**Background**

Hobbyists who build small CNC routers and large printers want a ready-made ball screw linear actuator for each axis. We sell online, in matched pairs, because many machines drive a gantry from both sides. Buyers bolt the actuators to their own frame, fit a guided table and couple a motor. The table's rails carry all side loads and keep the carriage from turning. We expect to sell 30,000 pairs a year at about 180 US dollars a pair.

**Goals**

- Travel of at least 200 mm.
- Working thrust of 1,000 N; static thrust of 3,250 N either way, within reach of a 3 N m stepper.
- Screw speed of 3,000 rpm, giving at least 200 mm/s.
- Travel error within 0.05 mm in 300 mm (grade C7); axial play below 0.06 mm.
- Arrives assembled and adjusted, and survives parcel handling without shedding parts.
- Can be regreased in place.

**Constraints**

- Each actuator is at most 400 mm long; a pair weighs at most 3.5 kg.
- Frame: screw axis 25 mm above it. M6 bolts stand 46 mm apart across the axis, in two rows 13 mm apart at the drive end and one row at the other. Some frames instead use M5 screws parallel to the axis, 46 mm apart, at axis height and 18 mm below.
- Table: underside 45 mm above the frame, four M5 screws on 40 mm across by 24 mm along. Nothing may stand above that face.
- Motor coupling: 10 mm plain bore.
- The ball nut must interchange with DIN 69051 form B nuts: 28 mm barrel, six M5 screws on a 38 mm circle.
- Indoor workshop with wood dust and chips. The screw may run 30 °C warmer than the frame.

**Design reasoning**

**What the thrust and the motor settle**

I start with the lead. At 90% efficiency the torque is thrust × lead / (2π × 0.9). With 3 N m and 3,250 N, the lead can be at most 3,000 × 2π × 0.9 / 3,250 = 5.2 mm. For 200 mm/s at 3,000 rpm it must be at least 4 mm. A 10 mm lead would need 5.7 N m. I take 5 mm, which gives 250 mm/s, 0.88 N m at 1,000 N and 2.9 N m at the static limit.

The diameter comes from the drive end. The coupling wants a 10 mm stub. The locknut thread and the bearings must pass over that stub, so the journal is 12 mm. The track then has to be larger to leave a shoulder. I use 15.875 mm bright bar, which is nominal size 16. Its groove root is 13.35 mm across. Even with both ends taken as pinned, 305 mm apart, the safe whirling speed is 9.7 × 10⁷ × 13.35 / 305² = 13,900 rpm, so speed doesn't ask for more.

The carriage takes up 55 mm: 5 mm of screw heads, a 10 mm flange and a 40 mm housing. With 280 mm between the blocks, 225 mm of travel remains. That leaves room for the builder's limit switches, and the whole is 358 mm long.

**One end holds, the other slides**

I could fix the screw at both ends. But 30 °C of warming, held back by a stiff frame, makes 11.5 × 10⁻⁶ × 30 × 206,000 = 71 MPa. Over the 140 mm² root that is 9.9 kN, three times the static thrust. So only the drive end is fixed. The other end has a 6000 bearing, kept on the shaft by a circlip and free to slide in a plain 26 mm bore. It needs about 0.1 mm and has 6 mm of bore on each side.

The fixed end has two 7001 angular contact bearings back to back, because a single deep groove bearing would add its own axial play. One bearing takes each direction, and its static limit is 3.25 kN, so the rating has no reserve there. A 32 mm bearing would leave only 2 mm of steel above it in a 43 mm block, and the table passes 45 mm above the frame.

The locknut clamps collar, inner rings and collar against the screw's shoulder. At 14 N m it pulls about 14 / (0.2 × 0.012) = 5.8 kN, so 3.25 kN doesn't open the stack. An M3 screw locks it through a brass pad that spares the thread. The collars are C45, hardened and ground, because the shaft seals run on them.

Thrust away from the drive end reaches the housing's shoulder. Thrust toward it reaches the cover and its four M4 screws. Tightened to 1.5 N m, these hold 4 × 1.875 = 7.5 kN. At the frame, 3,250 N acting 25 mm up pulls the more heavily loaded foot bolts with 1.9 kN each, which is modest for M6.

**Returning the balls inside a 28 mm barrel**

An outside return tube would be simple, but the barrel has to slide into a 28 mm bore. I therefore close each turn of balls with a plug set in the nut's wall. It lifts the balls 1.4 mm, over the screw's crest and back one lead. Four circuits of sixteen 3.175 mm balls fit in a 45 mm nut. About 52 of the 64 balls carry load at any time, so each takes 3,250 / 52 / sin 45° = 88 N. Shared evenly, that makes about 2,300 MPa of contact stress, against about 4,200 MPa where the steel dents; track errors load some balls more, so this has to be tested.

A preloaded double nut would remove the play, but it costs a second nut. Instead I fill each nut with balls from graded sizes, in steps of 0.002 mm, to bring the play to 0.01 to 0.05 mm. A wiper with a rib in the groove narrows each end to a gap of about 0.2 mm against dust. An M6 nipple on the flange's rim feeds grease to the bore.

Two M5 screws on a diagonal join nut and housing. Each carries 1.6 kN when the table pulls, against 6 kN of preload at 6 N m. The other four holes stay open.

**Materials and processes at 60,000 actuators a year**

- **Screws:** 100Cr6. At this price I can't grind a 286 mm track. It is chased soft, induction hardened and polished; only the journals and the stub are ground. Rolling is the obvious rival at this volume, but it needs dedicated rolls and should be costed. The pair has two screws, with 14 and 9 mm of locknut thread, so the second is 5 mm shorter.
- **Nuts:** 16MnCr5, turned, with the track case hardened and then lapped true.
- **Blocks:** C45, forged near to shape and machined. Aluminium would be lighter, but a 28 mm seat would open about 0.01 mm more than the bearing over 30 °C. Every face is cut, so the saving over bar is doubtful.
- **Covers:** sintered steel. The die gives the outline and holes, and only the spigot, seal seat and counterbores are cut.
- **Nut housings:** sawn from an aluminium extrusion. In steel they would add 0.27 kg each, which would take up most of the pair's margin below 3.5 kg.
- **Deflectors and wipers:** moulded, in glass-filled nylon and acetal.
- **Locknuts, collars and pads:** turned from bar.

Bearings, seals, balls, fastening screws, nipples and circlips are bought. There are no cables; motor, driver and switches belong to the machine.

**Putting it together**

The deflectors go into the nut from inside, then the greased balls. A keeper tube holds them until the nut is wound onto the screw. Wipers, nipple and nut housing follow. The fixed block is assembled with its seals, bearings and cover, slid on between the two collars and locked. The floating bearing, circlip and block come last. Changing a wiper means taking the actuator off the machine: the front one's set screws face the table and the frame, and the rear one's lie under the nut housing.

For the post, the floating bearing matters: if its block slides off, the nut's rear wiper still meets the bearing before any ball leaves the track.

**Check against the brief**

- Travel: met, 225 mm between hard contacts against 200 mm. There are no bumpers, so limit switches must trip earlier.
- Working thrust: met on torque at low speed, 0.88 N m of 3 N m; a stepper weakens as it speeds up, so the top speed under load must be read from the motor's curve. Wear life to be tested.
- Static thrust: reach of the motor not shown. 2.9 N m leaves 4% for seal drag and a guessed efficiency, so the torque must be measured; if it passes 3 N m, a 4 mm lead would need 2.3 N m and still give 200 mm/s. Strength to be tested both ways. A full 3 N m at stall could push 3.4 kN, slightly over the bearings' limit, so the driver's current must be set accordingly.
- Speed: 250 mm/s at 3,000 rpm, clear of whirling; running heat to be tested.
- Travel error and play: to be tested. Both tracks are cut slightly short in lead and grow in hardening, and that allowance, with straightness, polishing and lapping, needs first articles.
- Length: met, 358 and 353 mm against 400 mm.
- Mass: met, about 2.8 kg a pair against 3.5 kg, estimated from the drawn volumes.
- Frame, coupling and nut interfaces: met. In the fixed and floating blocks the upright and axial bolt holes cross, so a builder uses one set or the other.
- Table: met for the blocks, which stay 2 mm below it. The flange stays 0.15 mm below only if its flats are level: the 0.25 mm of play around its screws can lift a corner by 0.18 mm, so it must be set level before they are tightened. The flats' ±0.3 mm tolerance and the bore's 0.05 mm can also use up that gap, so the flats need a closer limit.
- Regreasing: to be tested with the table on. On one actuator the nipple points 22.5° upward and its tip is 7 mm below the table, so a wide table may keep a grease gun off it; that nut can be turned half round in its housing.
- Warming: met for stress, by the sliding bearing. But 300 mm of screw grows 0.10 mm, twice the permitted travel error. The brief doesn't say whether that limit must hold warm; if it must, the machine's control has to correct for the growth.
- Dust: to be tested.
- Arriving assembled and adjusted: planned in the order above; play and flange level must be checked before packing.
- Parcel handling: to be tested. The floating block is held only by its sliding fit, so the packing must hold it.
- Price: not costed. The polished track, sintered cover, extruded housing and moulded parts serve it.

The screw also runs back under load, so an unpowered vertical axis will drop. The builder needs a brake there.

design.py (build123d, millimetres) builds the pieces and their assembly, and ends with product, the parts list, where each made piece names the folder of its shop programs. Its other words: bodies: what moves as one, the first standing still; joins: how the copies of a body hold; joints: a tree, each at 0 in the pose drawn; stops: copies that meet at the end of a range; couples: gears, screws, belts and cables; order: each copy with the way it comes from, and how far; show: about six seconds of the product at work; stands: false if it is held, hung or bolted down; mounted: what a wall, door or bench holds; part_of: the larger machine; carries: the load of its use; yearly: how many are made in a year; spec: the ratings, loads, sizes and flows of such a product; tolerances: datums, sizes and fits that matter, by piece.

FILE: design.py
"""A pair of SFU1605 ball screw drives, each with a nut housing, a BK12 fixed block and a BF12 floating block.

In a kit and in its pieces Z runs along the screw, away from the drive end, and Y is up.
"""
import math
from functools import cache

from build123d import *


# Kits: where each lies, how far its nut has run, and how the nut is turned in its housing
KIT_PLACES = [(0, 0), (12, 128)]
KIT_YAWS = [0, -1]
NUT_PLACES = [210, 104]
NUT_ROLLS = [0, 180]
LOCKNUT_ROLLS = [25, 55]  # where each locknut has come tight
SPAN = 280  # between the blocks
EDGE = 0.5  # chamfers and lead-ins
SMALL_EDGE = 0.3

# Threads: diameter, pitch
M3, M4, M5, M6, M12 = (3, 0.5), (4, 0.7), (5, 0.8), (6, 1), (12, 1)
DRILL_POINT = 140

# Ball track: right-handed gothic arch, contact at 45 degrees
SCREW_D = 15.875  # size 16, from 5/8 inch bright bar
SCREW_CASE, NUT_CASE = 1, 0.8  # depth of the hard skin under the groove, 58 to 62 HRC
LEAD = 5
BALL_D = 3.175
BALL_CIRCLE_R = 8.3
FLANK_R = 1.7
FLANK_OFFSET = 0.075  # of each flank's centre from the ball's, both ways
SHOULDER_R, SHOULDER_RUNOUT = 0.5, 0.05
SEAM_FLOOR, SEAM_DEPTH, SEAM_ANGLE = 0.2, 0.15, 130  # the furrow along the crest

# Limits of the finished tracks, grade C7. Both are drawn with the most metal that they may keep, and with the smallest balls.
SCREW_CIRCLE_UNDER, NUT_CIRCLE_OVER = 0.02, 0.06  # what polishing may take off the diameter of the screw's ball circle, and lapping may add to the nut's; the nut's covers 0.05 of ovality and 0.1% of growth
BALL_OVER, BALL_GRADE = 0.03, 0.002  # the largest oversize, which takes up both, and the step between sizes
ARCH_FORM, TRACK_RA = 0.002, 0.2  # in the nut; twice as much on the screw
SCREW_FORM, NUT_FORM = 0.01, 0.004  # ovality and taper of the ball circle; in the nut also lead, from first circuit to last
TRAVEL_ERROR, TRAVEL_GAUGE_L = 0.05, 300
TRACK_RUNOUT, JOURNAL_RUNOUT, NUT_RUNOUT = 0.06, 0.02, 0.02
AXIAL_PLAY = (0.01, 0.05)

# Screw ends for BK12 and BF12
TRACK_L, TRACK_EDGE = 286, 0.8
JOURNAL_D, JOURNAL_L = 12, 27
LOCK_THREAD_LS = [14, 9]  # the near screw's thread stands out of its locknut, the far one's ends flush
LOCK_THREAD_UNDER = 0.08  # M12 x 1-6g: crest and flanks are cut so far under size, and the bearings pass over them; drawn at full size
THREAD_RELIEF_D, THREAD_RELIEF_W = 10.6, 2
LOCK_THREAD_Z = -JOURNAL_L - THREAD_RELIEF_W
STUB_D, STUB_L = 10, 15  # takes a 10 mm clamping coupling
TAIL_D, TAIL_L = 10, 11
CLIP_GROOVE_D, CLIP_GROOVE_W = 9.6, 1.15  # DIN 471 10 x 1: 1.1 H13 wide
UNDERCUT, GROOVE_W = 0.2, 1.1  # grinding relief at both shoulders
CENTRE_D, CENTRE_ANGLE = 3.5, 60
CENTRE_L = CENTRE_D / 2 / math.tan(math.radians(CENTRE_ANGLE / 2))

# Ball nut, DIN 69051 form B
NUT_L, NUT_BORE = 45, 17.3
BARREL_D, BARREL_PLAY = 28, 0.02
FLANGE_D, FLANGE_T = 48, 10
FLANGE_FLATS = 39.7  # 40 h13, so that the builder's table lies on the housing alone
BOLT_CIRCLE_R, BOLT_HOLE_D = 19, 5.5
BOLT_ANGLES = [0, 45, 135, 180, 225, 315]
FITTED_BOLT_ANGLES = [135, 315]
PORT_ANGLE, PORT_THREAD_L, PORT_DRILL_L, PORT_WAY_D = -22.5, 7.5, 9.5, 3
CIRCUITS, CIRCUIT_BALLS = 4, 16  # a circuit keeps a gap of one ball with the largest size
FIRST_DEFLECTOR_Z, FIRST_DEFLECTOR_ANGLE = 15.75, 180
TRACK_PHASE = FIRST_DEFLECTOR_Z - LEAD / 2 - LEAD * FIRST_DEFLECTOR_ANGLE / 360  # where the nut's groove passes +X

# Deflector
DEFLECTOR_D, DEFLECTOR_PRESS = 11, 0.02
CRUSH, CRUSH_R, CRUSH_END, CRUSH_LEAD = 0.3, 0.5, 12.5, 1.5  # crush ribs: the smallest moulding still grips in the largest hole
CRUSH_RIBS, CRUSH_ANGLE = 4, 30
DEFLECTOR_INNER_R, DEFLECTOR_OUTER_R = 8.5, 13.6
RETURN_ANGLE, RETURN_LIFT = 27, 1.4  # half the arc in which a ball crosses the crest, and its rise
CHANNEL_R, CHANNEL_LEG, CHANNEL_DRAFT = 1.75, 2.2, 4
CHANNEL_ARC, CHANNEL_STEP = 50, 10  # to each side, and between its sections
WING_R, WING_SPAN, WING_FROM, WING_TO = 1.5, 11.8, 10, 70

# Wiper
WIPER_D, WIPER_PLAY, WIPER_BORE = 21, 0.2, 16.3  # pushed to one side, it meets its seat before it meets the screw
WIPER_SEAT_L, WIPER_SEAT_R, WIPER_PROUD = 4.2, 0.5, 1.5
WIPER_L = WIPER_SEAT_L - WIPER_PLAY + WIPER_PROUD
WIPER_RIM_D = 24
RIB_R, RIB_ARC = 1.45, 320
WIPER_SCREW_Z, WIPER_SCREW_ANGLES = 2.4, [90, 270]  # in the flange's flats
DIMPLE_DEPTH = 0.8  # two dimples, closed all round, take the set screws' cone points and keep the wiper in the nut
DIMPLE_R = WIPER_D / 2 - DIMPLE_DEPTH

# Nut housing, DSG16H
HOUSING_W, HOUSING_H, HOUSING_L, HOUSING_BEVEL = 52, 40, 40, 10
TABLE_HOLES = (40, 24)
TABLE_THREAD_L, TABLE_DRILL_L = 10, 13
END_THREAD_L, END_DRILL_L = 12, 15
FLANGE_SCREW_L = 20

# Bearing blocks, BK12 and BF12
BLOCK_W, BLOCK_H, AXIS_H, SHOULDER_H, CROWN_W, BLOCK_CORNER = 60, 43, 25, 32.5, 34, 0.8
FIXED_L, FLOATING_L = 25, 20
FOOT_PITCH, FOOT_ROWS, FOOT_HOLE_D, FOOT_BORE_D, FOOT_BORE_L = 46, 13, 6.6, 10.8, 1.5
AXIAL_HOLE_D, AXIAL_HOLE_DROP = 5.5, 18
SHAFT_HOLE_D = 17
COVER_T, COVER_CORNER, COVER_PITCH = 5, 2, 25
COVER_HOLE_D, COVER_BORE_D, COVER_BORE_L = 4.5, 7.4, 3  # for low heads, which leave 2 mm of sintered steel under them
PUNCH_LAND, COVER_FILLET = 0.2, 0.5  # the flat beside a pressed chamfer; the roots of spigot and seal seat
COVER_SCREW_L, COVER_THREAD_L, COVER_DRILL_L = 8, 8, 10.5
SPIGOT_L, SPIGOT_PLAY = 2, 0.06
COVER_GAP = 0.7  # left under the cover, so that its spigot clamps the outer rings of the narrowest matched pair (ISO 492: each up to 0.25 under width)
COLLAR_D, COLLAR_L, COLLAR_PLAY = 15, 7, 0.03
COLLAR_EDGE = 0.1  # in its bore: small, to leave face for the screw's shoulder
SEAL_D, SEAL_W, SEAL_LAND = 24, 5, 1.5
LOCKNUT_FLATS, LOCKNUT_L = 19.05, 8  # 3/4 inch square bar, with its corners left sharp
BOSS_D, BOSS_L = 16, 1.5
LOCK_SCREW_Z, LOCK_SCREW_ANGLE, LOCK_SCREW_L = (LOCKNUT_L - BOSS_L) / 2, 90, 3  # in the middle of a flat
PAD_D, PAD_L = 2.4, 1

# Bought parts
BEARING_W, BEARING_BALL_D, BEARING_GAP = 8, 4.762, 4
FIXED_BEARING_D, FIXED_BEARING_BALLS = 28, 10  # 7001
FLOATING_BEARING_D, FLOATING_BEARING_BALLS = 26, 7  # 6000
SHIELD_T, SHIELD_SUNK, SHIELD_RIM, SHIELD_GAP = 0.5, 0.3, 1.6, 0.1
SHIELD_STEP, SHIELD_LIP = 0.2, 0.8  # the sunk rim and lip beside its raised ring
CAGE_W, CAGE_T = 1.8, 1.2
CAP_HEADS = {M4: (7, 2.8, 2.5), M5: (8.5, 5, 4)}  # DIN 7984 M4 and ISO 4762 M5: head across, head high, key
SET_SCREW_L, SET_SCREW_KEY, SET_SCREW_SOCKET = 4, 1.5, 1.5  # ISO 4026 and ISO 4027 M3
CONE_TIP_D = 0.4  # ISO 4027 M3, 90 degrees
CONE_L = (M3[0] - CONE_TIP_D) / 2
NIPPLE_THREAD_L, NIPPLE_FLATS, NIPPLE_HEX_L, NIPPLE_BORE = 5.5, 7, 3, 2.5  # DIN 71412 A
NIPPLE_HEAD = [(0, 0), (3, 0), (2.45, 1.4), (2.45, 2.8), (3.25, 3.8), (3.25, 4.9), (1.6, 7.5), (1, 7.5), (1, 7), (0, 7.4)]
CLIP_T, CLIP_BACK, CLIP_LUG, CLIP_LUG_W, CLIP_GAP, CLIP_HOLE_D = 1, 1.8, 3.3, 3, 2.4, 1.5

ON_BASE = (Align.CENTER, Align.CENTER, Align.MIN)
HANGING = (Align.CENTER, Align.CENTER, Align.MAX)


def polar(radius, angle, z=0):
    return Vector(radius * math.cos(math.radians(angle)), radius * math.sin(math.radians(angle)), z)


def radial(radius, angle, z):
    """A place whose Z points away from the screw's axis."""
    return Plane(origin=polar(radius, angle, z), x_dir=(0, 0, 1), z_dir=polar(1, angle)).location


BOLT_HOLES = [tuple(polar(BOLT_CIRCLE_R, a))[:2] for a in BOLT_ANGLES]
AXIAL_HOLES = [(side * FOOT_PITCH / 2, y) for side in (-1, 1) for y in (0, -AXIAL_HOLE_DROP)]
COVER_HOLES = [(x * COVER_PITCH / 2, y * COVER_PITCH / 2) for x, y in ((-1, -1), (-1, 1), (1, 1), (1, -1))]
FIXED_ROWS, FLOATING_ROWS = [(FIXED_L - FOOT_ROWS) / 2, (FIXED_L + FOOT_ROWS) / 2], [FLOATING_L / 2]
FIXED_SEAT_L = FIXED_L - COLLAR_L
SPIGOT_D, COVER_L = FIXED_BEARING_D - SPIGOT_PLAY, COVER_T + COVER_GAP + SPIGOT_L
DEFLECTORS = [(FIRST_DEFLECTOR_ANGLE + k * 360 / CIRCUITS, FIRST_DEFLECTOR_Z + k * LEAD * (1 + 1 / CIRCUITS)) for k in range(CIRCUITS)]
WIPER_MIDDLE = WIPER_L / 2 - WIPER_PROUD
FRONT_TURN, REAR_TURN = [(z - TRACK_PHASE) / LEAD * 360 for z in (WIPER_MIDDLE, NUT_L - WIPER_MIDDLE)]  # of each wiper, wound home
WIPER_SCREWS = [(a, WIPER_SCREW_Z) for a in WIPER_SCREW_ANGLES] + [(FRONT_TURN + REAR_TURN - a, NUT_L - WIPER_SCREW_Z) for a in WIPER_SCREW_ANGLES]


def groove_section(land_r):
    """The gothic arch with its rounded shoulders, as (radius, z), in a screw or a bore whose land has this radius."""
    out = 1 if land_r < BALL_CIRCLE_R else -1
    centre = Vector(BALL_CIRCLE_R + out * FLANK_OFFSET, -FLANK_OFFSET)
    root = Vector(centre.X - out * math.sqrt(FLANK_R**2 - FLANK_OFFSET**2), 0)
    crest_r = land_r + out * SHOULDER_RUNOUT
    shoulder_x = crest_r - out * SHOULDER_R
    shoulder = Vector(shoulder_x, centre.Y + math.sqrt((FLANK_R + SHOULDER_R) ** 2 - (centre.X - shoulder_x) ** 2))
    blend = centre + (shoulder - centre).normalized() * FLANK_R
    with BuildSketch() as section:
        with BuildLine():
            RadiusArc(root, blend, out * FLANK_R)
            RadiusArc(blend, (crest_r, shoulder.Y), -out * SHOULDER_R)
            Polyline((crest_r, shoulder.Y), (land_r + out * SMALL_EDGE, shoulder.Y), (land_r + out * SMALL_EDGE, 0))
            mirror(about=Plane.XZ)
        make_face()
    return section.sketch


def wound(section, arc=360):
    """A (radius, z) section swept along the lead from +X."""
    with BuildPart() as turn:
        with BuildLine() as path:
            Helix(LEAD, LEAD * arc / 360, BALL_CIRCLE_R)
        sweep(Plane.XZ * section, path.line, is_frenet=True)
    return turn.part


def screwed(angle, z=0):
    """A place turned by this angle along the lead."""
    return Location((0, 0, z + LEAD * angle / 360), (0, 0, angle))


def leads(phase, length):
    return [(0, 0, phase % LEAD + k * LEAD) for k in range(-2, math.ceil(length / LEAD) + 1)]


def rib_section(radius):
    with BuildSketch() as section:
        with Locations((BALL_CIRCLE_R, 0)):
            Circle(radius)
    return section.sketch


def turned(outline):
    """A (radius, z) outline revolved about Z."""
    with BuildPart() as solid:
        with BuildSketch(Plane.XZ):
            Polygon(*outline, align=None)
        revolve(axis=Axis.Z)
    return solid.part


def tapped_hole(thread, thread_l, drill_l):
    """A blind tapped hole down from z = 0, with its countersink and the drill's point."""
    r, core = thread[0] / 2, (thread[0] - thread[1]) / 2
    point = core / math.tan(math.radians(DRILL_POINT / 2))
    return turned([(0, 0), (r + SMALL_EDGE, 0), (r, -SMALL_EDGE), (r, -thread_l), (core, -thread_l), (core, -drill_l), (0, -drill_l - point)])


def through_hole(d, length, edge):
    """A hole up from z = 0, chamfered at both mouths."""
    return turned([(0, 0), (d / 2 + edge, 0), (d / 2, edge), (d / 2, length - edge), (d / 2 + edge, length), (0, length)])


def drive_end_outline(thread_l):
    stub, journal, relief = STUB_D / 2, JOURNAL_D / 2, THREAD_RELIEF_D / 2
    step = LOCK_THREAD_Z - thread_l
    tip = step - STUB_L
    return [
        (0, tip + CENTRE_L), (CENTRE_D / 2, tip), (stub - EDGE, tip), (stub, tip + EDGE), (stub, step),
        (journal, step + journal - stub), (journal, LOCK_THREAD_Z), (relief, LOCK_THREAD_Z), (relief, -JOURNAL_L), (journal, -JOURNAL_L),
        (journal, -GROOVE_W), (journal - UNDERCUT, -GROOVE_W), (journal - UNDERCUT, 0), (0, 0)]


def track_outline():
    track, tail, clip, end = SCREW_D / 2, TAIL_D / 2, TRACK_L + BEARING_W, TRACK_L + TAIL_L
    return [
        (0, 0), (track - TRACK_EDGE, 0), (track, TRACK_EDGE), (track, TRACK_L - TRACK_EDGE), (track - TRACK_EDGE, TRACK_L),
        (tail - UNDERCUT, TRACK_L), (tail - UNDERCUT, TRACK_L + GROOVE_W), (tail, TRACK_L + GROOVE_W),
        (tail, clip), (CLIP_GROOVE_D / 2, clip), (CLIP_GROOVE_D / 2, clip + CLIP_GROOVE_W), (tail, clip + CLIP_GROOVE_W),
        (tail, end - EDGE), (tail - EDGE, end), (CENTRE_D / 2, end), (0, end - CENTRE_L)]


@cache
def screw_track():
    """The ball track with the floating journal, alike on both screws."""
    blank = turned(track_outline())
    groove = wound(groove_section(SCREW_D / 2))
    floor, mouth = SCREW_D / 2 - SEAM_DEPTH, SEAM_FLOOR / 2 + 2 * SEAM_DEPTH * math.tan(math.radians(SEAM_ANGLE / 2))
    with BuildSketch() as vee:
        Polygon((floor, -SEAM_FLOOR / 2), (floor + 2 * SEAM_DEPTH, -mouth), (floor + 2 * SEAM_DEPTH, mouth), (floor, SEAM_FLOOR / 2), align=None)
    seam = wound(vee.sketch)
    with BuildPart() as track:
        add(blank, rotation=(0, 0, 90))
        with Locations(*leads(0, TRACK_L)):
            add(groove, mode=Mode.SUBTRACT)
        with Locations(*leads(LEAD / 2, TRACK_L)):
            add(seam, mode=Mode.SUBTRACT)
    return track.part


def make_screw_shaft(thread_l=LOCK_THREAD_LS[0]):
    """The fixed shoulder lies at z = 0, where the groove passes +X."""
    track, drive_end = screw_track(), turned(drive_end_outline(thread_l))
    with BuildPart() as shaft:
        add(track)
        add(drive_end)
    return shaft.part


def make_short_screw_shaft():
    return make_screw_shaft(LOCK_THREAD_LS[1])


def make_nut_body():
    """The flange's free face lies at z = 0."""
    seat, bore = (WIPER_D + WIPER_PLAY) / 2, NUT_BORE / 2
    mouth = [(0, 0), (seat + SMALL_EDGE, 0), (seat, SMALL_EDGE), (seat, WIPER_SEAT_L), (bore, WIPER_SEAT_L)]
    with BuildPart() as room:
        with BuildSketch(Plane.XZ) as section:
            Polygon(*mouth, *[(r, NUT_L - z) for r, z in reversed(mouth)], align=None)
            fillet(section.vertices().group_by(Axis.X)[-2].sort_by(Axis.Y)[1:-1], WIPER_SEAT_R)
        revolve(axis=Axis.Z)
    groove = wound(groove_section(bore))
    with BuildPart() as nut:
        with BuildSketch():
            Circle(FLANGE_D / 2)
        extrude(amount=FLANGE_T)
        chamfer(nut.edges().filter_by(GeomType.CIRCLE), EDGE)
        with BuildSketch(Plane.YZ) as flats:
            Rectangle(FLANGE_FLATS, NUT_L, align=(Align.CENTER, Align.MIN))
            chamfer(flats.vertices(), EDGE)
        extrude(amount=FLANGE_D, both=True, mode=Mode.INTERSECT)
        Cylinder((BARREL_D - BARREL_PLAY) / 2, NUT_L, rotation=(0, 0, 45), align=ON_BASE)
        chamfer(nut.edges().sort_by(Axis.Z)[-1], EDGE)
        with BuildSketch(Plane.XY.offset(FLANGE_T)):  # grinding relief
            Circle(BARREL_D / 2)
            Circle(BARREL_D / 2 - UNDERCUT, mode=Mode.SUBTRACT)
        extrude(amount=GROOVE_W, mode=Mode.SUBTRACT)
        with Locations(*BOLT_HOLES):
            Hole(BOLT_HOLE_D / 2)
        add(room.part, rotation=(0, 0, 45), mode=Mode.SUBTRACT)
        with Locations(*leads(TRACK_PHASE, NUT_L)):
            add(groove, mode=Mode.SUBTRACT)
        with Locations(*[radial(0, a, z) for a, z in DEFLECTORS]):
            Cylinder(DEFLECTOR_D / 2, BARREL_D, align=ON_BASE, mode=Mode.SUBTRACT)
        with Locations(*[radial(0, a, z) for a, z in WIPER_SCREWS]):
            Cylinder(M3[0] / 2, FLANGE_D / 2, align=ON_BASE, mode=Mode.SUBTRACT)
        with Locations(radial(FLANGE_D / 2, PORT_ANGLE, FLANGE_T / 2)):  # M6 port for the taper thread of a DIN 71412 nipple, open to the bore
            Hole(M6[0] / 2, PORT_THREAD_L)
            Hole((M6[0] - M6[1]) / 2, PORT_DRILL_L)
            Hole(PORT_WAY_D / 2, (FLANGE_D - SCREW_D) / 2)
    return nut.part


def ball_path(angle):
    """A ball's centre in its closed circuit; it crosses the crest at angle 0, under the deflector."""
    angle = (angle + 180) % 360 - 180
    part = max(-1, min(1, angle / RETURN_ANGLE))
    return polar(BALL_CIRCLE_R + RETURN_LIFT * (1 - abs(part) ** 3) ** 2, angle, LEAD * angle / 360 - LEAD / 2 * math.sin(part * math.pi / 2))


@cache
def circuit_angles():
    """The balls of one circuit, close behind each other both ways from the one on the crest."""
    angles = [0]
    for a in (k / 10 for k in range(1800)):
        if len(angles) <= CIRCUIT_BALLS // 2 and (ball_path(a) - ball_path(angles[-1])).length > BALL_D:
            angles.append(a)
    return (angles + [-a for a in angles[1:]])[:CIRCUIT_BALLS]


def return_channel():
    """The S-shaped way over the crest, open toward the screw."""
    side, flare = polar(CHANNEL_R, 90 - CHANNEL_DRAFT), polar(CHANNEL_LEG, 180 - CHANNEL_DRAFT)
    with BuildPart() as channel:
        for angle in range(-CHANNEL_ARC, CHANNEL_ARC + 1, CHANNEL_STEP):
            way = (ball_path(angle + CHANNEL_STEP) - ball_path(angle - CHANNEL_STEP)).normalized()
            with BuildSketch(Plane(origin=ball_path(angle), x_dir=Vector(1, 0, 0) - way * way.X, z_dir=way)):
                with BuildLine():
                    ThreePointArc(side, (CHANNEL_R, 0), (side.X, -side.Y))
                    Polyline((side.X, -side.Y), (side.X + flare.X, -side.Y - flare.Y), side + flare, side)
                make_face()
        loft()
    return channel.part


def make_deflector():
    """A plug along +X from the nut's axis; its two wings lie in the idle part of the groove."""
    wing, channel = wound(rib_section(WING_R), WING_TO - WING_FROM), return_channel()
    rib = turned([(0, 0), (CRUSH_R, 0), (CRUSH_R, CRUSH_END - CRUSH_LEAD), (CRUSH_R - CRUSH, CRUSH_END), (0, CRUSH_END)])
    with BuildPart() as deflector:
        with BuildSketch(Plane.YZ):
            Circle((DEFLECTOR_D + DEFLECTOR_PRESS) / 2)
        extrude(amount=BARREL_D / 2)
        with Locations(Plane.YZ):
            with PolarLocations((DEFLECTOR_D + CRUSH) / 2 - CRUSH_R, CRUSH_RIBS, CRUSH_ANGLE):
                add(rib)
        with Locations(screwed(WING_FROM, LEAD / 2), screwed(-WING_TO, -LEAD / 2)):
            add(wing)
        with BuildSketch():
            Circle(DEFLECTOR_OUTER_R)
            Circle(DEFLECTOR_INNER_R, mode=Mode.SUBTRACT)
            Rectangle(BARREL_D, WING_SPAN, mode=Mode.INTERSECT)
        extrude(amount=DEFLECTOR_D, both=True, mode=Mode.INTERSECT)
        add(channel, mode=Mode.SUBTRACT)
    return deflector.part


def make_wiper():
    """Turned as it sits in the flange, with z = 0 half way along; the rim that stands out of the nut is at -Z."""
    rib = wound(rib_section(RIB_R), RIB_ARC)
    end, rim = WIPER_L / 2, WIPER_PROUD - WIPER_L / 2
    with BuildPart() as wiper:
        with BuildSketch(Plane.XZ):
            Polygon((WIPER_BORE / 2, -end), (WIPER_RIM_D / 2 - SMALL_EDGE, -end), (WIPER_RIM_D / 2, SMALL_EDGE - end), (WIPER_RIM_D / 2, rim), (WIPER_D / 2, rim),
                    (WIPER_D / 2, end - SMALL_EDGE), (WIPER_D / 2 - SMALL_EDGE, end), (WIPER_BORE / 2, end), align=None)
        revolve(axis=Axis.Z)
        with Locations(Rot(Z=FRONT_TURN) * screwed(-RIB_ARC / 2)):
            add(rib)
        with Locations(*[radial(DIMPLE_R, a, rim + WIPER_SCREW_Z) for a in WIPER_SCREW_ANGLES]):
            Cone(CONE_TIP_D / 2, M3[0] / 2, CONE_L, align=ON_BASE, mode=Mode.SUBTRACT)
        Box(FLANGE_D, FLANGE_D, WIPER_L, mode=Mode.INTERSECT)
    return wiper.part


def housing_outline():
    w, h = HOUSING_W / 2, HOUSING_H / 2
    return [(-w, h - EDGE), (EDGE - w, h), (w - EDGE, h), (w, h - EDGE), (w, HOUSING_BEVEL - h), (w - HOUSING_BEVEL, -h), (HOUSING_BEVEL - w, -h), (-w, HOUSING_BEVEL - h)]


def make_nut_housing():
    """The face for the nut's flange lies at z = 0."""
    bore = through_hole(BARREL_D, HOUSING_L, EDGE)
    end_hole, table_hole = tapped_hole(M5, END_THREAD_L, END_DRILL_L), tapped_hole(M5, TABLE_THREAD_L, TABLE_DRILL_L)
    with BuildPart() as housing:
        with BuildSketch():
            Polygon(*reversed(housing_outline()), align=None)
        extrude(amount=HOUSING_L)
        chamfer(housing.edges().filter_by(Plane.XY), EDGE)
        add(bore, mode=Mode.SUBTRACT)  # 28 H7 for a DIN 69051 nut
        with Locations(*[Location(at, (180, 0, 0)) for at in BOLT_HOLES]):
            add(end_hole, mode=Mode.SUBTRACT)
        with Locations(Location((0, HOUSING_H / 2, HOUSING_L / 2), (-90, 0, 0))):
            with GridLocations(*TABLE_HOLES, 2, 2):
                add(table_hole, mode=Mode.SUBTRACT)
    return housing.part


def block_outline():
    """Clockwise from the top, with its outer corners chamfered."""
    w, crown, top, shoulder, c = BLOCK_W / 2, CROWN_W / 2, BLOCK_H - AXIS_H, SHOULDER_H - AXIS_H, BLOCK_CORNER
    half = [(crown - c, top), (crown, top - c), (crown, shoulder), (w - c, shoulder), (w, shoulder - c), (w, c - AXIS_H), (w - c, -AXIS_H)]
    return half + [(-x, y) for x, y in reversed(half)]


def bearing_block(length, rows, bore):
    axial_hole = through_hole(AXIAL_HOLE_D, length, SMALL_EDGE)
    with BuildPart() as block:
        with BuildSketch():
            Polygon(*reversed(block_outline()), align=None)
        extrude(amount=length)
        chamfer(block.edges().filter_by(Plane.XY), SMALL_EDGE)
        add(bore, mode=Mode.SUBTRACT)
        with Locations(*[Location((side * FOOT_PITCH / 2, SHOULDER_H - AXIS_H, z), (-90, 0, 0)) for side in (-1, 1) for z in rows]):
            Cylinder(FOOT_HOLE_D / 2, SHOULDER_H, align=HANGING, mode=Mode.SUBTRACT)  # for ISO 4762 M6
            Cylinder(FOOT_BORE_D / 2, FOOT_BORE_L, align=HANGING, mode=Mode.SUBTRACT)
        with Locations(*AXIAL_HOLES):
            add(axial_hole, mode=Mode.SUBTRACT)
    return block.part


def make_fixed_housing():
    """BK12. The cover's face lies at z = 0; 28 H7 seat for two 7001 bearings, then the seal's seat."""
    seat, seal, floor = FIXED_BEARING_D / 2, SEAL_D / 2, FIXED_L - SEAL_LAND
    bore = turned([(0, 0), (seat + EDGE, 0), (seat, EDGE), (seat, FIXED_SEAT_L), (seal + SMALL_EDGE, FIXED_SEAT_L), (seal, FIXED_SEAT_L + SMALL_EDGE), (seal, floor),
                   (SHAFT_HOLE_D / 2, floor), (SHAFT_HOLE_D / 2, FIXED_L - SMALL_EDGE), (SHAFT_HOLE_D / 2 + SMALL_EDGE, FIXED_L), (0, FIXED_L)])
    block, cover_hole = bearing_block(FIXED_L, FIXED_ROWS, bore), tapped_hole(M4, COVER_THREAD_L, COVER_DRILL_L)
    with BuildPart() as housing:
        add(block)
        with Locations(*[Location(at, (180, 0, 0)) for at in COVER_HOLES]):
            add(cover_hole, mode=Mode.SUBTRACT)
    return housing.part


def make_floating_housing():
    """BF12. The 6000 bearing slides in a 26 H7 through bore."""
    return bearing_block(FLOATING_L, FLOATING_ROWS, through_hole(FLOATING_BEARING_D, FLOATING_L, EDGE))


def cover_outline(inset=0):
    half = CROWN_W / 2 - inset
    cut = half - COVER_CORNER + inset * (2 - math.sqrt(2))
    return [(cut, half), (-cut, half), (-half, cut), (-half, -cut), (-cut, -half), (cut, -half), (half, -cut), (half, cut)]


def cover_plate(thick):
    """The plate as the die leaves it: each chamfer ends in a flat."""
    hole = SHAFT_HOLE_D / 2
    bore = turned([(0, 0), (hole + PUNCH_LAND + SMALL_EDGE, 0), (hole + PUNCH_LAND, SMALL_EDGE), (hole, SMALL_EDGE), (hole, thick), (0, thick)])
    with BuildPart() as plate:
        with BuildSketch(Plane.XY.offset(SMALL_EDGE)):
            Polygon(*cover_outline(), align=None)
        extrude(amount=thick - SMALL_EDGE)
        with BuildSketch(Plane.XY.offset(SMALL_EDGE)):
            Polygon(*cover_outline(PUNCH_LAND), align=None)
        with BuildSketch():
            Polygon(*cover_outline(PUNCH_LAND + SMALL_EDGE), align=None)
        loft(ruled=True)
        add(bore, mode=Mode.SUBTRACT)
        with Locations(*COVER_HOLES):
            Hole(COVER_HOLE_D / 2)
    return plate.part


def make_bearing_cover():
    """Sintered; its outer face lies at z = 0."""
    plate, spigot, seal = cover_plate(COVER_T), SPIGOT_D / 2, SEAL_D / 2
    with BuildPart() as cover:
        add(plate)
        with Locations((0, 0, SEAL_LAND)):
            Cylinder(spigot, COVER_L - SEAL_LAND, align=ON_BASE)
            Cylinder(seal, COVER_L, align=ON_BASE, mode=Mode.SUBTRACT)
        chamfer(cover.edges().group_by(Axis.Z)[-1], SMALL_EDGE)
        fillet([edge for edge in cover.edges().filter_by(GeomType.CIRCLE) for r, z in ((spigot, COVER_T), (seal, SEAL_LAND))
                if math.isclose(edge.radius, r) and math.isclose(edge.arc_center.Z, z)], COVER_FILLET)
        with Locations(*COVER_HOLES):
            Cylinder(COVER_BORE_D / 2, COVER_BORE_L, align=ON_BASE, mode=Mode.SUBTRACT)  # for DIN 7984 M4
    return cover.part


def make_collar():
    bore = through_hole(JOURNAL_D + COLLAR_PLAY, COLLAR_L, COLLAR_EDGE)
    with BuildPart() as collar:
        Cylinder(COLLAR_D / 2, COLLAR_L, align=ON_BASE)
        chamfer(collar.edges().filter_by(GeomType.CIRCLE), SMALL_EDGE)
        add(bore, mode=Mode.SUBTRACT)
    return collar.part


def make_locknut():
    """Its outer face lies at z = 0; the boss bears on the collar."""
    bore = through_hole(M12[0], LOCKNUT_L, SMALL_EDGE)
    with BuildPart() as nut:
        Box(LOCKNUT_FLATS, LOCKNUT_FLATS, LOCKNUT_L - BOSS_L, align=ON_BASE)
        Cylinder(BOSS_D / 2, LOCKNUT_L, align=ON_BASE)
        chamfer(nut.edges().sort_by(Axis.Z)[-1], SMALL_EDGE)
        add(bore, mode=Mode.SUBTRACT)
        with Locations(radial(0, LOCK_SCREW_ANGLE, LOCK_SCREW_Z)):
            Cylinder(M3[0] / 2, LOCKNUT_FLATS, align=ON_BASE, mode=Mode.SUBTRACT)
    return nut.part


def make_thread_pad():
    with BuildPart() as pad:
        Cylinder(PAD_D / 2, PAD_L, align=ON_BASE)
    return pad.part


def make_bearing_ring(bore, outside, outer):
    pitch_r = (bore + outside) / 4
    low, high = (pitch_r + BEARING_GAP / 2 - SMALL_EDGE, outside / 2) if outer else (bore / 2, pitch_r - BEARING_GAP / 2)
    with BuildPart() as ring:
        with BuildSketch(Plane.XZ) as section:
            with Locations((low, 0)):
                Rectangle(high - low, BEARING_W, align=Align.MIN)
            chamfer(section.vertices().group_by(Axis.X)[-1 if outer else 0], SMALL_EDGE)
            with Locations((pitch_r, BEARING_W / 2)):
                Circle(0.51 * BEARING_BALL_D, mode=Mode.SUBTRACT)
            if outer:
                with Locations((0, 0), (0, BEARING_W)):
                    Rectangle(outside - 2 * SHIELD_RIM, 2 * (SHIELD_SUNK + SHIELD_T), mode=Mode.SUBTRACT)
        revolve(axis=Axis.Z)
    return ring.part


def make_bearing_balls(bore, outside, count):
    pitch_r = (bore + outside) / 4
    with BuildPart() as balls:
        with BuildSketch(Plane.XZ):
            with Locations((pitch_r, BEARING_W / 2)):
                Rectangle(CAGE_W, CAGE_T)
        revolve(axis=Axis.Z)
        with Locations((0, 0, BEARING_W / 2)):
            with PolarLocations(pitch_r, count, start_angle=180 / count):
                Sphere(BEARING_BALL_D / 2)
    return balls.part


def make_bearing_shield(bore, outside):
    """Its raised ring faces out of the bearing, at z = 0."""
    lip, rim = (bore + outside) / 4 - BEARING_GAP / 2 + SHIELD_GAP, outside / 2 - SHIELD_RIM
    return turned([(lip, SHIELD_T), (lip, SHIELD_STEP), (lip + SHIELD_LIP, SHIELD_STEP), (lip + SHIELD_LIP + SHIELD_STEP, 0),
                   (rim - SHIELD_LIP - SHIELD_STEP, 0), (rim - SHIELD_LIP, SHIELD_STEP), (rim, SHIELD_STEP), (rim, SHIELD_T)])


def make_shaft_seal():
    """Its air side lies at z = 0; the lip is drawn as it sits on the collar."""
    section = [(0.93, 0), (1, 0.1), (1, 0.9), (0.93, 1), (0.72, 1), (0.72, 0.28), (0.36, 0.28), (0.3, 0.45), (0.44, 0.6), (0.44, 0.8), (0.3, 0.95), (0.23, 0.95), (0, 0.72), (0.2, 0.28), (0.22, 0)]
    return turned([(COLLAR_D / 2 + a * (SEAL_D - COLLAR_D) / 2, b * SEAL_W) for a, b in section])


def make_cap_screw(thread, length):
    (d, pitch), (head, head_l, key) = thread, CAP_HEADS[thread]
    with BuildPart() as screw:
        Cylinder(head / 2, head_l, align=ON_BASE)
        chamfer(screw.edges().sort_by(Axis.Z)[-1], d / 10)
        Cylinder(d / 2, length, align=HANGING)
        chamfer(screw.edges().sort_by(Axis.Z)[0], 0.6 * pitch)
        with BuildSketch(Plane.XY.offset(head_l)):
            RegularPolygon(key / 2, 6, major_radius=False)
        extrude(amount=-0.55 * d, mode=Mode.SUBTRACT)
    return screw.part


def make_set_screw(length, point_l=0.7 * M3[1]):
    with BuildPart() as screw:
        Cylinder(M3[0] / 2, length, align=HANGING)
        chamfer(screw.edges().sort_by(Axis.Z)[0], point_l)
        with BuildSketch():
            RegularPolygon(SET_SCREW_KEY / 2, 6, major_radius=False)
        extrude(amount=-SET_SCREW_SOCKET, mode=Mode.SUBTRACT)
    return screw.part


def make_grease_nipple():
    with BuildPart() as nipple:
        Cylinder(M6[0] / 2, NIPPLE_THREAD_L, align=HANGING)
        chamfer(nipple.edges().sort_by(Axis.Z)[0], 0.6 * M6[1])
        with BuildSketch():
            RegularPolygon(NIPPLE_FLATS / 2, 6, major_radius=False, rotation=30)
        extrude(amount=NIPPLE_HEX_L)
        with BuildSketch(Plane.XZ):
            Polygon(*[(r, NIPPLE_HEX_L + z) for r, z in NIPPLE_HEAD], align=None)
        revolve(axis=Axis.Z)
        with Locations((0, 0, NIPPLE_HEX_L)):
            Cylinder(NIPPLE_BORE / 2, NIPPLE_THREAD_L + NIPPLE_HEX_L, align=HANGING, mode=Mode.SUBTRACT)
    return nipple.part


def make_circlip():
    inner, across = CLIP_GROOVE_D / 2, (CLIP_GAP + CLIP_LUG_W) / 2
    with BuildPart() as clip:
        with BuildSketch() as flat:
            with Locations((0, 0.2 * CLIP_BACK)):
                Circle(inner + 0.8 * CLIP_BACK)
            with Locations((-across, -0.6 * inner), (across, -0.6 * inner)):
                Rectangle(CLIP_LUG_W, inner + CLIP_LUG, align=(Align.CENTER, Align.MAX))
            Circle(inner + CLIP_LUG, mode=Mode.INTERSECT)
            Circle(inner, mode=Mode.SUBTRACT)
            Rectangle(CLIP_GAP, inner + 2 * CLIP_LUG, align=(Align.CENTER, Align.MAX), mode=Mode.SUBTRACT)
            fillet(flat.vertices(), 0.15 * CLIP_BACK)
            down = math.sqrt((inner + CLIP_LUG - CLIP_HOLE_D) ** 2 - across**2)
            with Locations((-across, -down), (across, -down)):
                Circle(CLIP_HOLE_D / 2, mode=Mode.SUBTRACT)
        extrude(amount=CLIP_T)
    return clip.part

# Places. A kit's origin lies on its axis, in the fixed block's inner face.
KITS = [Location((*at, AXIS_H), (0, 0, yaw)) * Plane.YZ.location for at, yaw in zip(KIT_PLACES, KIT_YAWS)]
NUTS = [kit * Location((0, 0, z), (0, 0, roll)) for kit, z, roll in zip(KITS, NUT_PLACES, NUT_ROLLS)]
CARRIAGES = [kit * Pos(Z=z) for kit, z in zip(KITS, NUT_PLACES)]
SCREWS = [kit * Rot(Z=roll - (z + TRACK_PHASE) / LEAD * 360) for kit, z, roll in zip(KITS, NUT_PLACES, NUT_ROLLS)]
CIRCUIT_PLACES = [Location((0, 0, z), (0, 0, a)) for a, z in DEFLECTORS]
WIPER_PLACES = [Pos(Z=WIPER_MIDDLE), Location((0, 0, NUT_L - WIPER_MIDDLE), (0, 0, FRONT_TURN + REAR_TURN)) * Rot(X=180)]
FIXED_BEARINGS = [kit * Pos(Z=-COLLAR_L - k * BEARING_W) for kit in KITS for k in (1, 2)]
FLOATING_BEARINGS = [kit * Pos(Z=TRACK_L) for kit in KITS]
SHIELD_PLACES = [Pos(Z=SHIELD_SUNK), Location((0, 0, BEARING_W - SHIELD_SUNK), (180, 0, 0))]
COVER_Z = -FIXED_L - COVER_GAP - COVER_T
SEAL_PLACES = [Location((0, 0, -SEAL_LAND), (180, 0, 0)), Pos(Z=COVER_Z + SEAL_LAND)]
STACK_L = 2 * (COLLAR_L + BEARING_W)
LOCKNUTS = [kit * Location((0, 0, -STACK_L - LOCKNUT_L), (0, 0, roll)) for kit, roll in zip(KITS, LOCKNUT_ROLLS)]
STROKE = (M5[0], SPAN - FLANGE_T - HOUSING_L)  # the flange's place when the screw heads, or the housing, meet a block

if __name__ == "__main__":
    fixed_housing, floating_housing, cover = make_fixed_housing(), make_floating_housing(), make_bearing_cover()
    shaft, short_shaft = make_screw_shaft(), make_short_screw_shaft()
    collar, locknut, pad = make_collar(), make_locknut(), make_thread_pad()
    nut_body, deflector, wiper, nut_housing = make_nut_body(), make_deflector(), make_wiper(), make_nut_housing()
    ball, seal, nipple, circlip = Sphere(BALL_D / 2), make_shaft_seal(), make_grease_nipple(), make_circlip()
    cover_screw, flange_screw = make_cap_screw(M4, COVER_SCREW_L), make_cap_screw(M5, FLANGE_SCREW_L)
    wiper_screw, lock_screw = make_set_screw(SET_SCREW_L, CONE_L), make_set_screw(LOCK_SCREW_L)
    fixed, floating = (JOURNAL_D, FIXED_BEARING_D), (TAIL_D, FLOATING_BEARING_D)
    fixed_outer, fixed_inner = make_bearing_ring(*fixed, True), make_bearing_ring(*fixed, False)
    fixed_balls, fixed_shield = make_bearing_balls(*fixed, FIXED_BEARING_BALLS), make_bearing_shield(*fixed)
    floating_outer, floating_inner = make_bearing_ring(*floating, True), make_bearing_ring(*floating, False)
    floating_balls, floating_shield = make_bearing_balls(*floating, FLOATING_BEARING_BALLS), make_bearing_shield(*floating)
    assembly = Compound(children=[
        *[kit * Pos(Z=-FIXED_L) * fixed_housing for kit in KITS],  # Fixed housing
        *[kit * Pos(Z=SPAN) * floating_housing for kit in KITS],  # Floating housing
        *[kit * Pos(Z=COVER_Z) * cover for kit in KITS],  # Bearing cover
        *[kit * Location((*at, COVER_Z + COVER_BORE_L), (180, 0, 0)) * cover_screw for kit in KITS for at in COVER_HOLES],  # Cover screw, thread lock
        *[kit * place * seal for kit in KITS for place in SEAL_PLACES],  # Shaft seal
        *[place * fixed_outer for place in FIXED_BEARINGS],  # Fixed bearing outer ring
        *[place * fixed_inner for place in FIXED_BEARINGS],  # Fixed bearing inner ring
        *[place * fixed_balls for place in FIXED_BEARINGS],  # Fixed bearing balls
        *[place * side * fixed_shield for place in FIXED_BEARINGS for side in SHIELD_PLACES],  # Fixed bearing shield
        *[place * floating_outer for place in FLOATING_BEARINGS],  # Floating bearing outer ring
        *[place * floating_inner for place in FLOATING_BEARINGS],  # Floating bearing inner ring
        *[place * floating_balls for place in FLOATING_BEARINGS],  # Floating bearing balls
        *[place * side * floating_shield for place in FLOATING_BEARINGS for side in SHIELD_PLACES],  # Floating bearing seal
        *[place * Pos(Z=BEARING_W) * circlip for place in FLOATING_BEARINGS],  # Circlip
        SCREWS[0] * shaft,  # Screw shaft-1
        SCREWS[1] * short_shaft,  # Short screw shaft-1
        *[kit * Pos(Z=z) * collar for kit in KITS for z in (-COLLAR_L, -STACK_L)],  # Collar
        *[place * locknut for place in LOCKNUTS],  # Locknut
        *[place * radial(M12[0] / 2, LOCK_SCREW_ANGLE, LOCK_SCREW_Z) * pad for place in LOCKNUTS],  # Thread pad
        *[place * radial(M12[0] / 2 + PAD_L + LOCK_SCREW_L, LOCK_SCREW_ANGLE, LOCK_SCREW_Z) * lock_screw for place in LOCKNUTS],  # Lock screw, thread lock
        *[nut * nut_body for nut in NUTS],  # Nut body
        *[nut * circuit * deflector for nut in NUTS for circuit in CIRCUIT_PLACES],  # Deflector
        *[nut * circuit * Pos(ball_path(a)) * ball for nut in NUTS for circuit in CIRCUIT_PLACES for a in circuit_angles()],  # Ball
        *[nut * place * wiper for nut in NUTS for place in WIPER_PLACES],  # Wiper
        *[nut * radial(DIMPLE_R + SET_SCREW_L, a, z) * wiper_screw for nut in NUTS for a, z in WIPER_SCREWS],  # Wiper screw, thread lock
        *[nut * radial(FLANGE_D / 2, PORT_ANGLE, FLANGE_T / 2) * nipple for nut in NUTS],  # Grease nipple
        *[place * Pos(Z=FLANGE_T) * nut_housing for place in CARRIAGES],  # Nut housing
        *[place * Location(polar(BOLT_CIRCLE_R, a), (180, 0, 0)) * flange_screw for place in CARRIAGES for a in FITTED_BOLT_ANGLES],  # Flange screw, thread lock
    ])

SIDES, SHAFTS = ["near", "far"], ["Screw shaft", "Short screw shaft"]
THRUST, WORKING_THRUST = 3250, 1000  # newtons: the fixed bearings' static limit, and in use
HOST_TORQUE = 3000  # N mm; the kit has no motor, and this is the 57 mm stepper that the builder fits
BALLS = CIRCUITS * CIRCUIT_BALLS
CLAMP_R = (FIXED_BEARING_D + SEAL_D) / 4  # where shoulder and spigot bear on the outer rings
COLLAR_FACE_R = (COLLAR_D + JOURNAL_D) / 4

# Where the fits are gauged
ON_JOURNAL, ON_TAIL, ON_STUB = [JOURNAL_D / 2, 0, -STACK_L / 2], [TAIL_D / 2, 0, TRACK_L + BEARING_W / 2], [STUB_D / 2, 0, LOCK_THREAD_Z - max(LOCK_THREAD_LS) - STUB_L / 2]
ON_BARREL = [(BARREL_D - BARREL_PLAY) / 2, 0, FIRST_DEFLECTOR_Z]
ON_SPIGOT = [SPIGOT_D / 2, 0, COVER_T + SPIGOT_L / 2]
IN_COLLAR = [(JOURNAL_D + COLLAR_PLAY) / 2, 0, COLLAR_L / 2]


def copies(name, k, count=1):
    """The names of the k-th set of so many copies."""
    return [f"{name}-{k * count + n + 1}" for n in range(count)]


def pair(k, *names):
    return [f"{name}-{k + 1}" for name in names]


def way(place, vector):
    return list((place * Pos(vector)).position - place.position)


def thread(size, start, end, male=False):
    return {"male": male, "d": size[0], "pitch": size[1], "from": list(start), "to": list(end)}


def seal_seat(z):
    return {"at": [0, 0, z], "d": SEAL_D, "size": "H8", "position": 0.05, "ra": 1.6}


def bearing(name, closure, k):
    return pair(k, f"{name} outer ring", f"{name} inner ring", f"{name} balls") + copies(f"{name} {closure}", k, 2)


def cages(k):
    return zip(("inner", "outer", "floating"), copies("Fixed bearing balls", k, 2) + pair(k, "Floating bearing balls"), FIXED_BEARINGS[2 * k:2 * k + 2] + [FLOATING_BEARINGS[k]])


def kit_order(k):
    side, nut, axis = SIDES[k], NUTS[k], list(KITS[k].position)
    tail, drive = way(KITS[k], (0, 0, 1)), way(KITS[k], (0, 0, -1))
    collars, seals, wipers = copies("Collar", k, 2), copies("Shaft seal", k, 2), copies("Wiper", k, 2)
    to_tail, to_stub = TRACK_L + TAIL_L - NUT_PLACES[k] + LEAD, LOCK_THREAD_LS[k] - LOCK_THREAD_Z + STUB_L + LEAD
    lock_way = way(LOCKNUTS[k], polar(1, LOCK_SCREW_ANGLE))

    def put(names, source, travel, **more):
        return {"put": pair(k, names) if isinstance(names, str) else names, "from": source, "travel": travel, **more}

    def from_bore(name, angle, depth):
        return {"put": [name], "path": [way(nut, polar(-depth, angle)), way(nut, (0, 0, -NUT_L))]}

    ball_angles = [start + a for start, _ in DEFLECTORS for a in circuit_angles()]
    return [
        {"group": f"{side} ball nut", "steps": [
            {"put": pair(k, "Nut body")},
            *[from_bore(name, a, DEFLECTOR_INNER_R - 1) for name, (a, _) in zip(copies("Deflector", k, CIRCUITS), DEFLECTORS)],
            *[from_bore(name, a, BALL_CIRCLE_R) for name, a in zip(copies("Ball", k, BALLS), ball_angles)]]},
        {"group": f"{side} cover", "steps": [{"put": pair(k, "Bearing cover")}, put(seals[1:], tail, 2 * SEAL_W)]},
        {"group": f"{side} fixed block", "steps": [
            {"put": pair(k, "Fixed housing")},
            put(seals[:1], drive, FIXED_L),
            *[put(bearing("Fixed bearing", "shield", 2 * k + n), drive, FIXED_L) for n in (0, 1)],
            put([f"@{side} cover"], drive, COVER_T),
            put(copies("Cover screw, thread lock", k, len(COVER_HOLES)), drive, 2 * COVER_SCREW_L)]},
        {"group": f"{side} kit", "steps": [
            {"put": [f"{SHAFTS[k]}-1"]},
            put([f"@{side} ball nut"], tail, to_tail, lead=LEAD, at=axis),
            put(wipers[:1], drive, NUT_PLACES[k] + to_stub, lead=LEAD, at=axis),
            put(wipers[1:], tail, to_tail - NUT_L + WIPER_L, lead=LEAD, at=axis),
            *[put([name], way(nut, polar(1, a)), FLANGE_FLATS / 2) for name, (a, _) in zip(copies("Wiper screw, thread lock", k, len(WIPER_SCREWS)), WIPER_SCREWS)],
            put("Grease nipple", way(nut, polar(1, PORT_ANGLE)), PORT_DRILL_L),
            put("Nut housing", tail, to_tail),
            put(copies("Flange screw, thread lock", k, len(FITTED_BOLT_ANGLES)), drive, FLANGE_SCREW_L + LEAD),
            put(collars[:1], drive, to_stub),
            put([f"@{side} fixed block"], drive, to_stub),
            put(collars[1:], drive, to_stub),
            put("Locknut", drive, to_stub - STACK_L),
            put("Thread pad", lock_way, LOCKNUT_FLATS / 2),
            put("Lock screw, thread lock", lock_way, LOCKNUT_FLATS / 2),
            put(bearing("Floating bearing", "seal", k), tail, 2 * TAIL_L),
            put("Circlip", tail, TAIL_L),
            put("Floating housing", tail, FLOATING_L)]},
        {"put": [f"@{side} kit"], "from": [0, 0, 1], "travel": BLOCK_W}]


# The two 7001 are a matched pair, back to back, which the locknut preloads; their rings are drawn with both shoulders
FIXED_BEARING = {"bought": "angular contact ball bearing 7001, 12 x 28 x 8, 30 degrees, P5, shielded", "material": "bearing steel", "finish": "ground steel"}
FLOATING_BEARING = {"bought": "deep groove ball bearing 6000-2RS, 10 x 26 x 8", "material": "bearing steel", "finish": "ground steel"}
TURN = -360 / LEAD  # degrees of the screw for a millimetre of the nut
TURNING = [("screw", 1), ("inner cage", 0.4), ("outer cage", 0.4), ("floating cage", 0.37)]  # turns for one of the screw

product = {
    "name": "Ball screw linear actuator, pair of SFU1605 kits with BK12 and BF12 supports",
    "yearly": 30000,  # a stock item for hobby routers and printers
    "pieces": {
        **{name: {"folder": name.lower().replace(" ", "_"), "material": "bearing steel 100Cr6", "finish": "polished steel",
                  "threads": [thread(M12, (0, 0, LOCK_THREAD_Z - length), (0, 0, LOCK_THREAD_Z), True)]} for name, length in zip(SHAFTS, LOCK_THREAD_LS)},
        "Nut body": {"folder": "nut_body", "material": "case-hardening steel 16MnCr5", "finish": "#807b75 steel"},
        "Deflector": {"folder": "deflector", "material": "PA6-GF30", "finish": "#e2622f plastic"},
        "Wiper": {"folder": "wiper", "material": "acetal (POM)", "finish": "white plastic"},
        "Nut housing": {"folder": "nut_housing", "material": "aluminium 6061-T6", "finish": "aluminium"},
        "Fixed housing": {"folder": "fixed_housing", "material": "steel C45", "finish": "blackened steel"},
        "Floating housing": {"folder": "floating_housing", "material": "steel C45", "finish": "blackened steel"},
        "Bearing cover": {"folder": "bearing_cover", "material": "sintered steel", "finish": "blackened steel"},
        "Collar": {"folder": "collar", "material": "steel C45", "finish": "blackened steel"},
        "Locknut": {"folder": "locknut", "material": "steel C45", "finish": "blackened steel", "threads": [thread(M12, (0, 0, 0), (0, 0, LOCKNUT_L))]},  # 14 N m
        "Thread pad": {"folder": "thread_pad", "material": "brass C360", "finish": "brass"},  # drawn flat; its screw presses it into the thread
        "Ball": {"bought": f"BALL {BALL_D}"},  # nominal size; each nut is filled with the one oversize, up to BALL_OVER, that gives it AXIAL_PLAY on its screw
        "Cover screw, thread lock": {"bought": f"low head socket cap screw DIN 7984 M4x{COVER_SCREW_L}", "material": "alloy steel", "finish": "blackened steel", "grams": 1.4,
                                     "threads": [thread(M4, (0, 0, 0), (0, 0, -COVER_SCREW_L), True)]},  # 1.5 N m, crosswise
        "Flange screw, thread lock": {"bought": f"ISO4762 M5x{FLANGE_SCREW_L}", "finish": "blackened steel"},  # 6 N m
        "Wiper screw, thread lock": {"bought": f"hexagon socket set screw ISO 4027 M3x{SET_SCREW_L}, cone point", "material": "alloy steel", "finish": "blackened steel", "grams": 0.15,
                                     "threads": [thread(M3, (0, 0, 0), (0, 0, CONE_L - SET_SCREW_L), True)]},  # both run in evenly until they seat in the dimples
        "Lock screw, thread lock": {"bought": f"ISO4026 M3x{LOCK_SCREW_L}", "finish": "blackened steel"},
        "Grease nipple": {"bought": "grease nipple M6, DIN 71412 A, straight", "material": "zinc steel", "finish": "zinc steel", "grams": 3.1,
                          "threads": [thread(M6, (0, 0, -NIPPLE_THREAD_L), (0, 0, 0), True)]},
        "Circlip": {"bought": "shaft circlip DIN 471 10 x 1, groove 9.6 x 1.1", "material": "spring steel", "finish": "blackened spring steel", "grams": 0.43},
        "Shaft seal": {"bought": "rotary shaft seal 15 x 24 x 5, type A, nbr", "material": "rubber NBR", "finish": "black rubber", "grams": 3},
        "Fixed bearing outer ring": {**FIXED_BEARING, "grams": 9.5},
        "Fixed bearing inner ring": {**FIXED_BEARING, "grams": 5.2},
        "Fixed bearing balls": {**FIXED_BEARING, "grams": 4.7},
        "Fixed bearing shield": {**FIXED_BEARING, "grams": 0.8},
        "Floating bearing outer ring": {**FLOATING_BEARING, "grams": 9},
        "Floating bearing inner ring": {**FLOATING_BEARING, "grams": 4.5},
        "Floating bearing balls": {**FLOATING_BEARING, "grams": 3.6},
        "Floating bearing seal": {**FLOATING_BEARING, "material": "rubber NBR", "finish": "black rubber", "grams": 0.6},
    },
    "bodies": {
        "frame": copies("Fixed housing", 0, 2),
        **{f"{side} screw": [f"{SHAFTS[k]}-1"] + pair(k, "Locknut", "Thread pad", "Lock screw, thread lock", "Floating bearing inner ring", "Circlip")
           + copies("Collar", k, 2) + copies("Fixed bearing inner ring", k, 2) for k, side in enumerate(SIDES)},
        **{f"{side} carriage": pair(k, "Nut body", "Nut housing", "Grease nipple") + copies("Deflector", k, CIRCUITS) + copies("Ball", k, BALLS) + copies("Wiper", k, 2)
           + copies("Wiper screw, thread lock", k, len(WIPER_SCREWS)) + copies("Flange screw, thread lock", k, len(FITTED_BOLT_ANGLES)) for k, side in enumerate(SIDES)},
        **{f"{side} {end} cage": [name] for k, side in enumerate(SIDES) for end, name, _ in cages(k)},
    },
    "joins": [join for k in range(len(KITS)) for join in (
        *[[name, f"Nut body-{k + 1}", "press"] for name in copies("Deflector", k, CIRCUITS)],  # on its ribs, which are drawn uncrushed
        *[[name, seat, "press"] for name, seat in zip(copies("Shaft seal", k, 2), pair(k, "Fixed housing", "Bearing cover"))],  # sold oversize, drawn as fitted
        [*pair(k, "Circlip"), f"{SHAFTS[k]}-1", "snap"])],
    # The frame, the rails that keep a carriage from turning and the motor that holds a screw are the host's; a loose carriage swings, and a load runs it back
    "joints": [joint for k, side in enumerate(SIDES) for joint in (
        {"name": f"{side} screw", "type": "hinge", "on": "frame", "moves": f"{side} screw", "at": list(KITS[k].position), "axis": way(KITS[k], (0, 0, 1)),
         "range": [(z - NUT_PLACES[k]) * TURN for z in reversed(STROKE)]},
        {"name": f"{side} travel", "type": "slide", "on": "frame", "moves": f"{side} carriage", "at": list(NUTS[k].position), "axis": way(KITS[k], (0, 0, 1)),
         "range": [z - NUT_PLACES[k] for z in STROKE]},
        *[{"name": f"{side} {end} cage", "type": "hinge", "on": "frame", "moves": f"{side} {end} cage", "at": list((place * Pos(Z=BEARING_W / 2)).position), "axis": way(place, (0, 0, 1))}
          for end, _, place in cages(k)])],
    "couples": [{"follows": f"{side} travel", "drive": f"{side} screw", "ratio": 1 / TURN, "between": [copies("Ball", k, BALLS)[CIRCUIT_BALLS // 2], f"{SHAFTS[k]}-1"]} for k, side in enumerate(SIDES)],
    # There are no bumpers: the host's limit switches trip short of these stops.
    "stops": [stop for k, side in enumerate(SIDES) for stop in (
        {"joint": f"{side} travel", "at": STROKE[0] - NUT_PLACES[k], "between": [copies("Flange screw, thread lock", k, len(FITTED_BOLT_ANGLES))[0], *pair(k, "Fixed housing")]},
        {"joint": f"{side} travel", "at": STROKE[1] - NUT_PLACES[k], "between": pair(k, "Nut housing", "Floating housing")})],
    "order": [step for k in range(len(KITS)) for step in kit_order(k)],  # grease and a keeper tube hold the balls until the nut is wound on; threaded parts go in straight
    "show": [{"move": {f"{side} {part}": (z - start) * TURN * share for side, z, start in zip(SIDES, places, NUT_PLACES) for part, share in TURNING}, "seconds": 2}
             for places in ((STROKE[0] + LEAD, STROKE[1] - LEAD), (STROKE[1] - LEAD, STROKE[0] + LEAD), NUT_PLACES)],
    "carries": [{"on": pair(k, "Nut housing"), "newtons": WORKING_THRUST, "way": way(kit, (0, 0, 1))} for k, kit in enumerate(KITS)],
    "stands": False,  # bolted down in use; loose, a kit stands on its two blocks
    "mounted": copies("Fixed housing", 0, 2) + copies("Floating housing", 0, 2),
    "part_of": "CNC router",
    # A position is a zone's diameter, and so a run-out. The ball tracks are gauged to their own limits above, once finished.
    "tolerances": {
        **{name: {"general": "ISO 2768-mK", "datums": [[0, -AXIS_H, length / 2], [BLOCK_W / 2, 0, length / 2], [0, -AXIAL_HOLE_DROP, 0]],
                  "features": [{"at": [0, 0, BEARING_W], "d": bore, "size": "H7", "position": 0.04, "ra": 0.8}, *more]}
           for name, length, bore, more in (
               ("Fixed housing", FIXED_L, FIXED_BEARING_D, [{"at": [CLAMP_R, 0, FIXED_SEAT_L], "place": 0.05}, seal_seat(FIXED_L - SEAL_LAND - SEAL_W / 2)]),
               ("Floating housing", FLOATING_L, FLOATING_BEARING_D, []))},
        "Bearing cover": {"general": "ISO 2768-mK", "datums": [[CLAMP_R, 0, COVER_L], ON_SPIGOT], "features": [
            {"at": [(CROWN_W + FIXED_BEARING_D) / 4, 0, COVER_T], "place": 0.05}, {"at": ON_SPIGOT, "size": "h9"}, seal_seat(SEAL_LAND + SEAL_W / 2)]},
        "Collar": {"general": "ISO 2768-mK", "datums": [[COLLAR_FACE_R, 0, 0], IN_COLLAR], "features": [
            {"at": [COLLAR_FACE_R, 0, COLLAR_L], "place": 0.004},  # parallel faces keep the inner rings square
            {"at": IN_COLLAR, "size": "H7"}, {"at": [COLLAR_D / 2, 0, COLLAR_L / 2], "size": "h8", "position": 0.02, "ra": 0.4}]},
        "Locknut": {"general": "ISO 2768-mK", "datums": [[COLLAR_FACE_R, 0, LOCKNUT_L]], "features": [
            {"at": [0, 0, LOCKNUT_L / 2], "d": M12[0], "position": 0.03}]},  # the thread, square to the boss's face
        "Nut body": {"general": "ISO 2768-mK", "datums": [[0, (BARREL_D + FLANGE_FLATS) / 4, FLANGE_T], ON_BARREL], "features": [
            {"at": ON_BARREL, "size": [0, 0.013], "ra": 0.8},  # 28 g6
            {"at": [0, 0, NUT_L / 2], "d": NUT_BORE, "size": "H10", "position": 0.05},
            *[{"at": list(polar(DEFLECTOR_D, a, z)), "d": DEFLECTOR_D, "size": "H10", "position": 0.1} for a, z in DEFLECTORS]]},
        "Nut housing": {"general": "ISO 2768-mK", "datums": [[0, HOUSING_H / 2, HOUSING_L / 2], [0, BOLT_CIRCLE_R, 0]],
                        "features": [{"at": [0, 0, HOUSING_L / 2], "d": BARREL_D, "size": "H7", "position": 0.1}]},
        **{name: {"general": "ISO 2768-mK", "datums": [ON_JOURNAL, [-COLLAR_FACE_R, 0, 0]], "features": [
            {"at": ON_JOURNAL, "size": "h6", "ra": 0.4},
            *[{"at": at, "size": size, "position": JOURNAL_RUNOUT, "ra": 0.4} for at, size in ((ON_TAIL, "h6"), (ON_STUB, "h7"))],
            {"at": [0, 0, TRACK_L / 2], "d": SCREW_D, "size": "h9", "position": TRACK_RUNOUT},
            {"at": [CLIP_GROOVE_D / 2, 0, TRACK_L + BEARING_W + CLIP_GROOVE_W / 2], "size": "h10"}]} for name in SHAFTS},
    },
    "spec": {
        "grams": 3100,
        "rpm": 3000,
        "mates": [[name, f"PCD {2 * BOLT_CIRCLE_R}"] for name in copies("Nut body", 0, 2)],
        "work": [{"drive": f"{side} screw", "by": "motor", "out": f"{side} travel", "travel": STROKE[1] - STROKE[0], "newtons": WORKING_THRUST, "rated": HOST_TORQUE} for side in SIDES],
        "loads": [{"on": name, "newtons": THRUST, "way": way(kit, (0, 0, 1))} for name, kit in zip(copies("Nut housing", 0, 2), KITS)],
    },
}
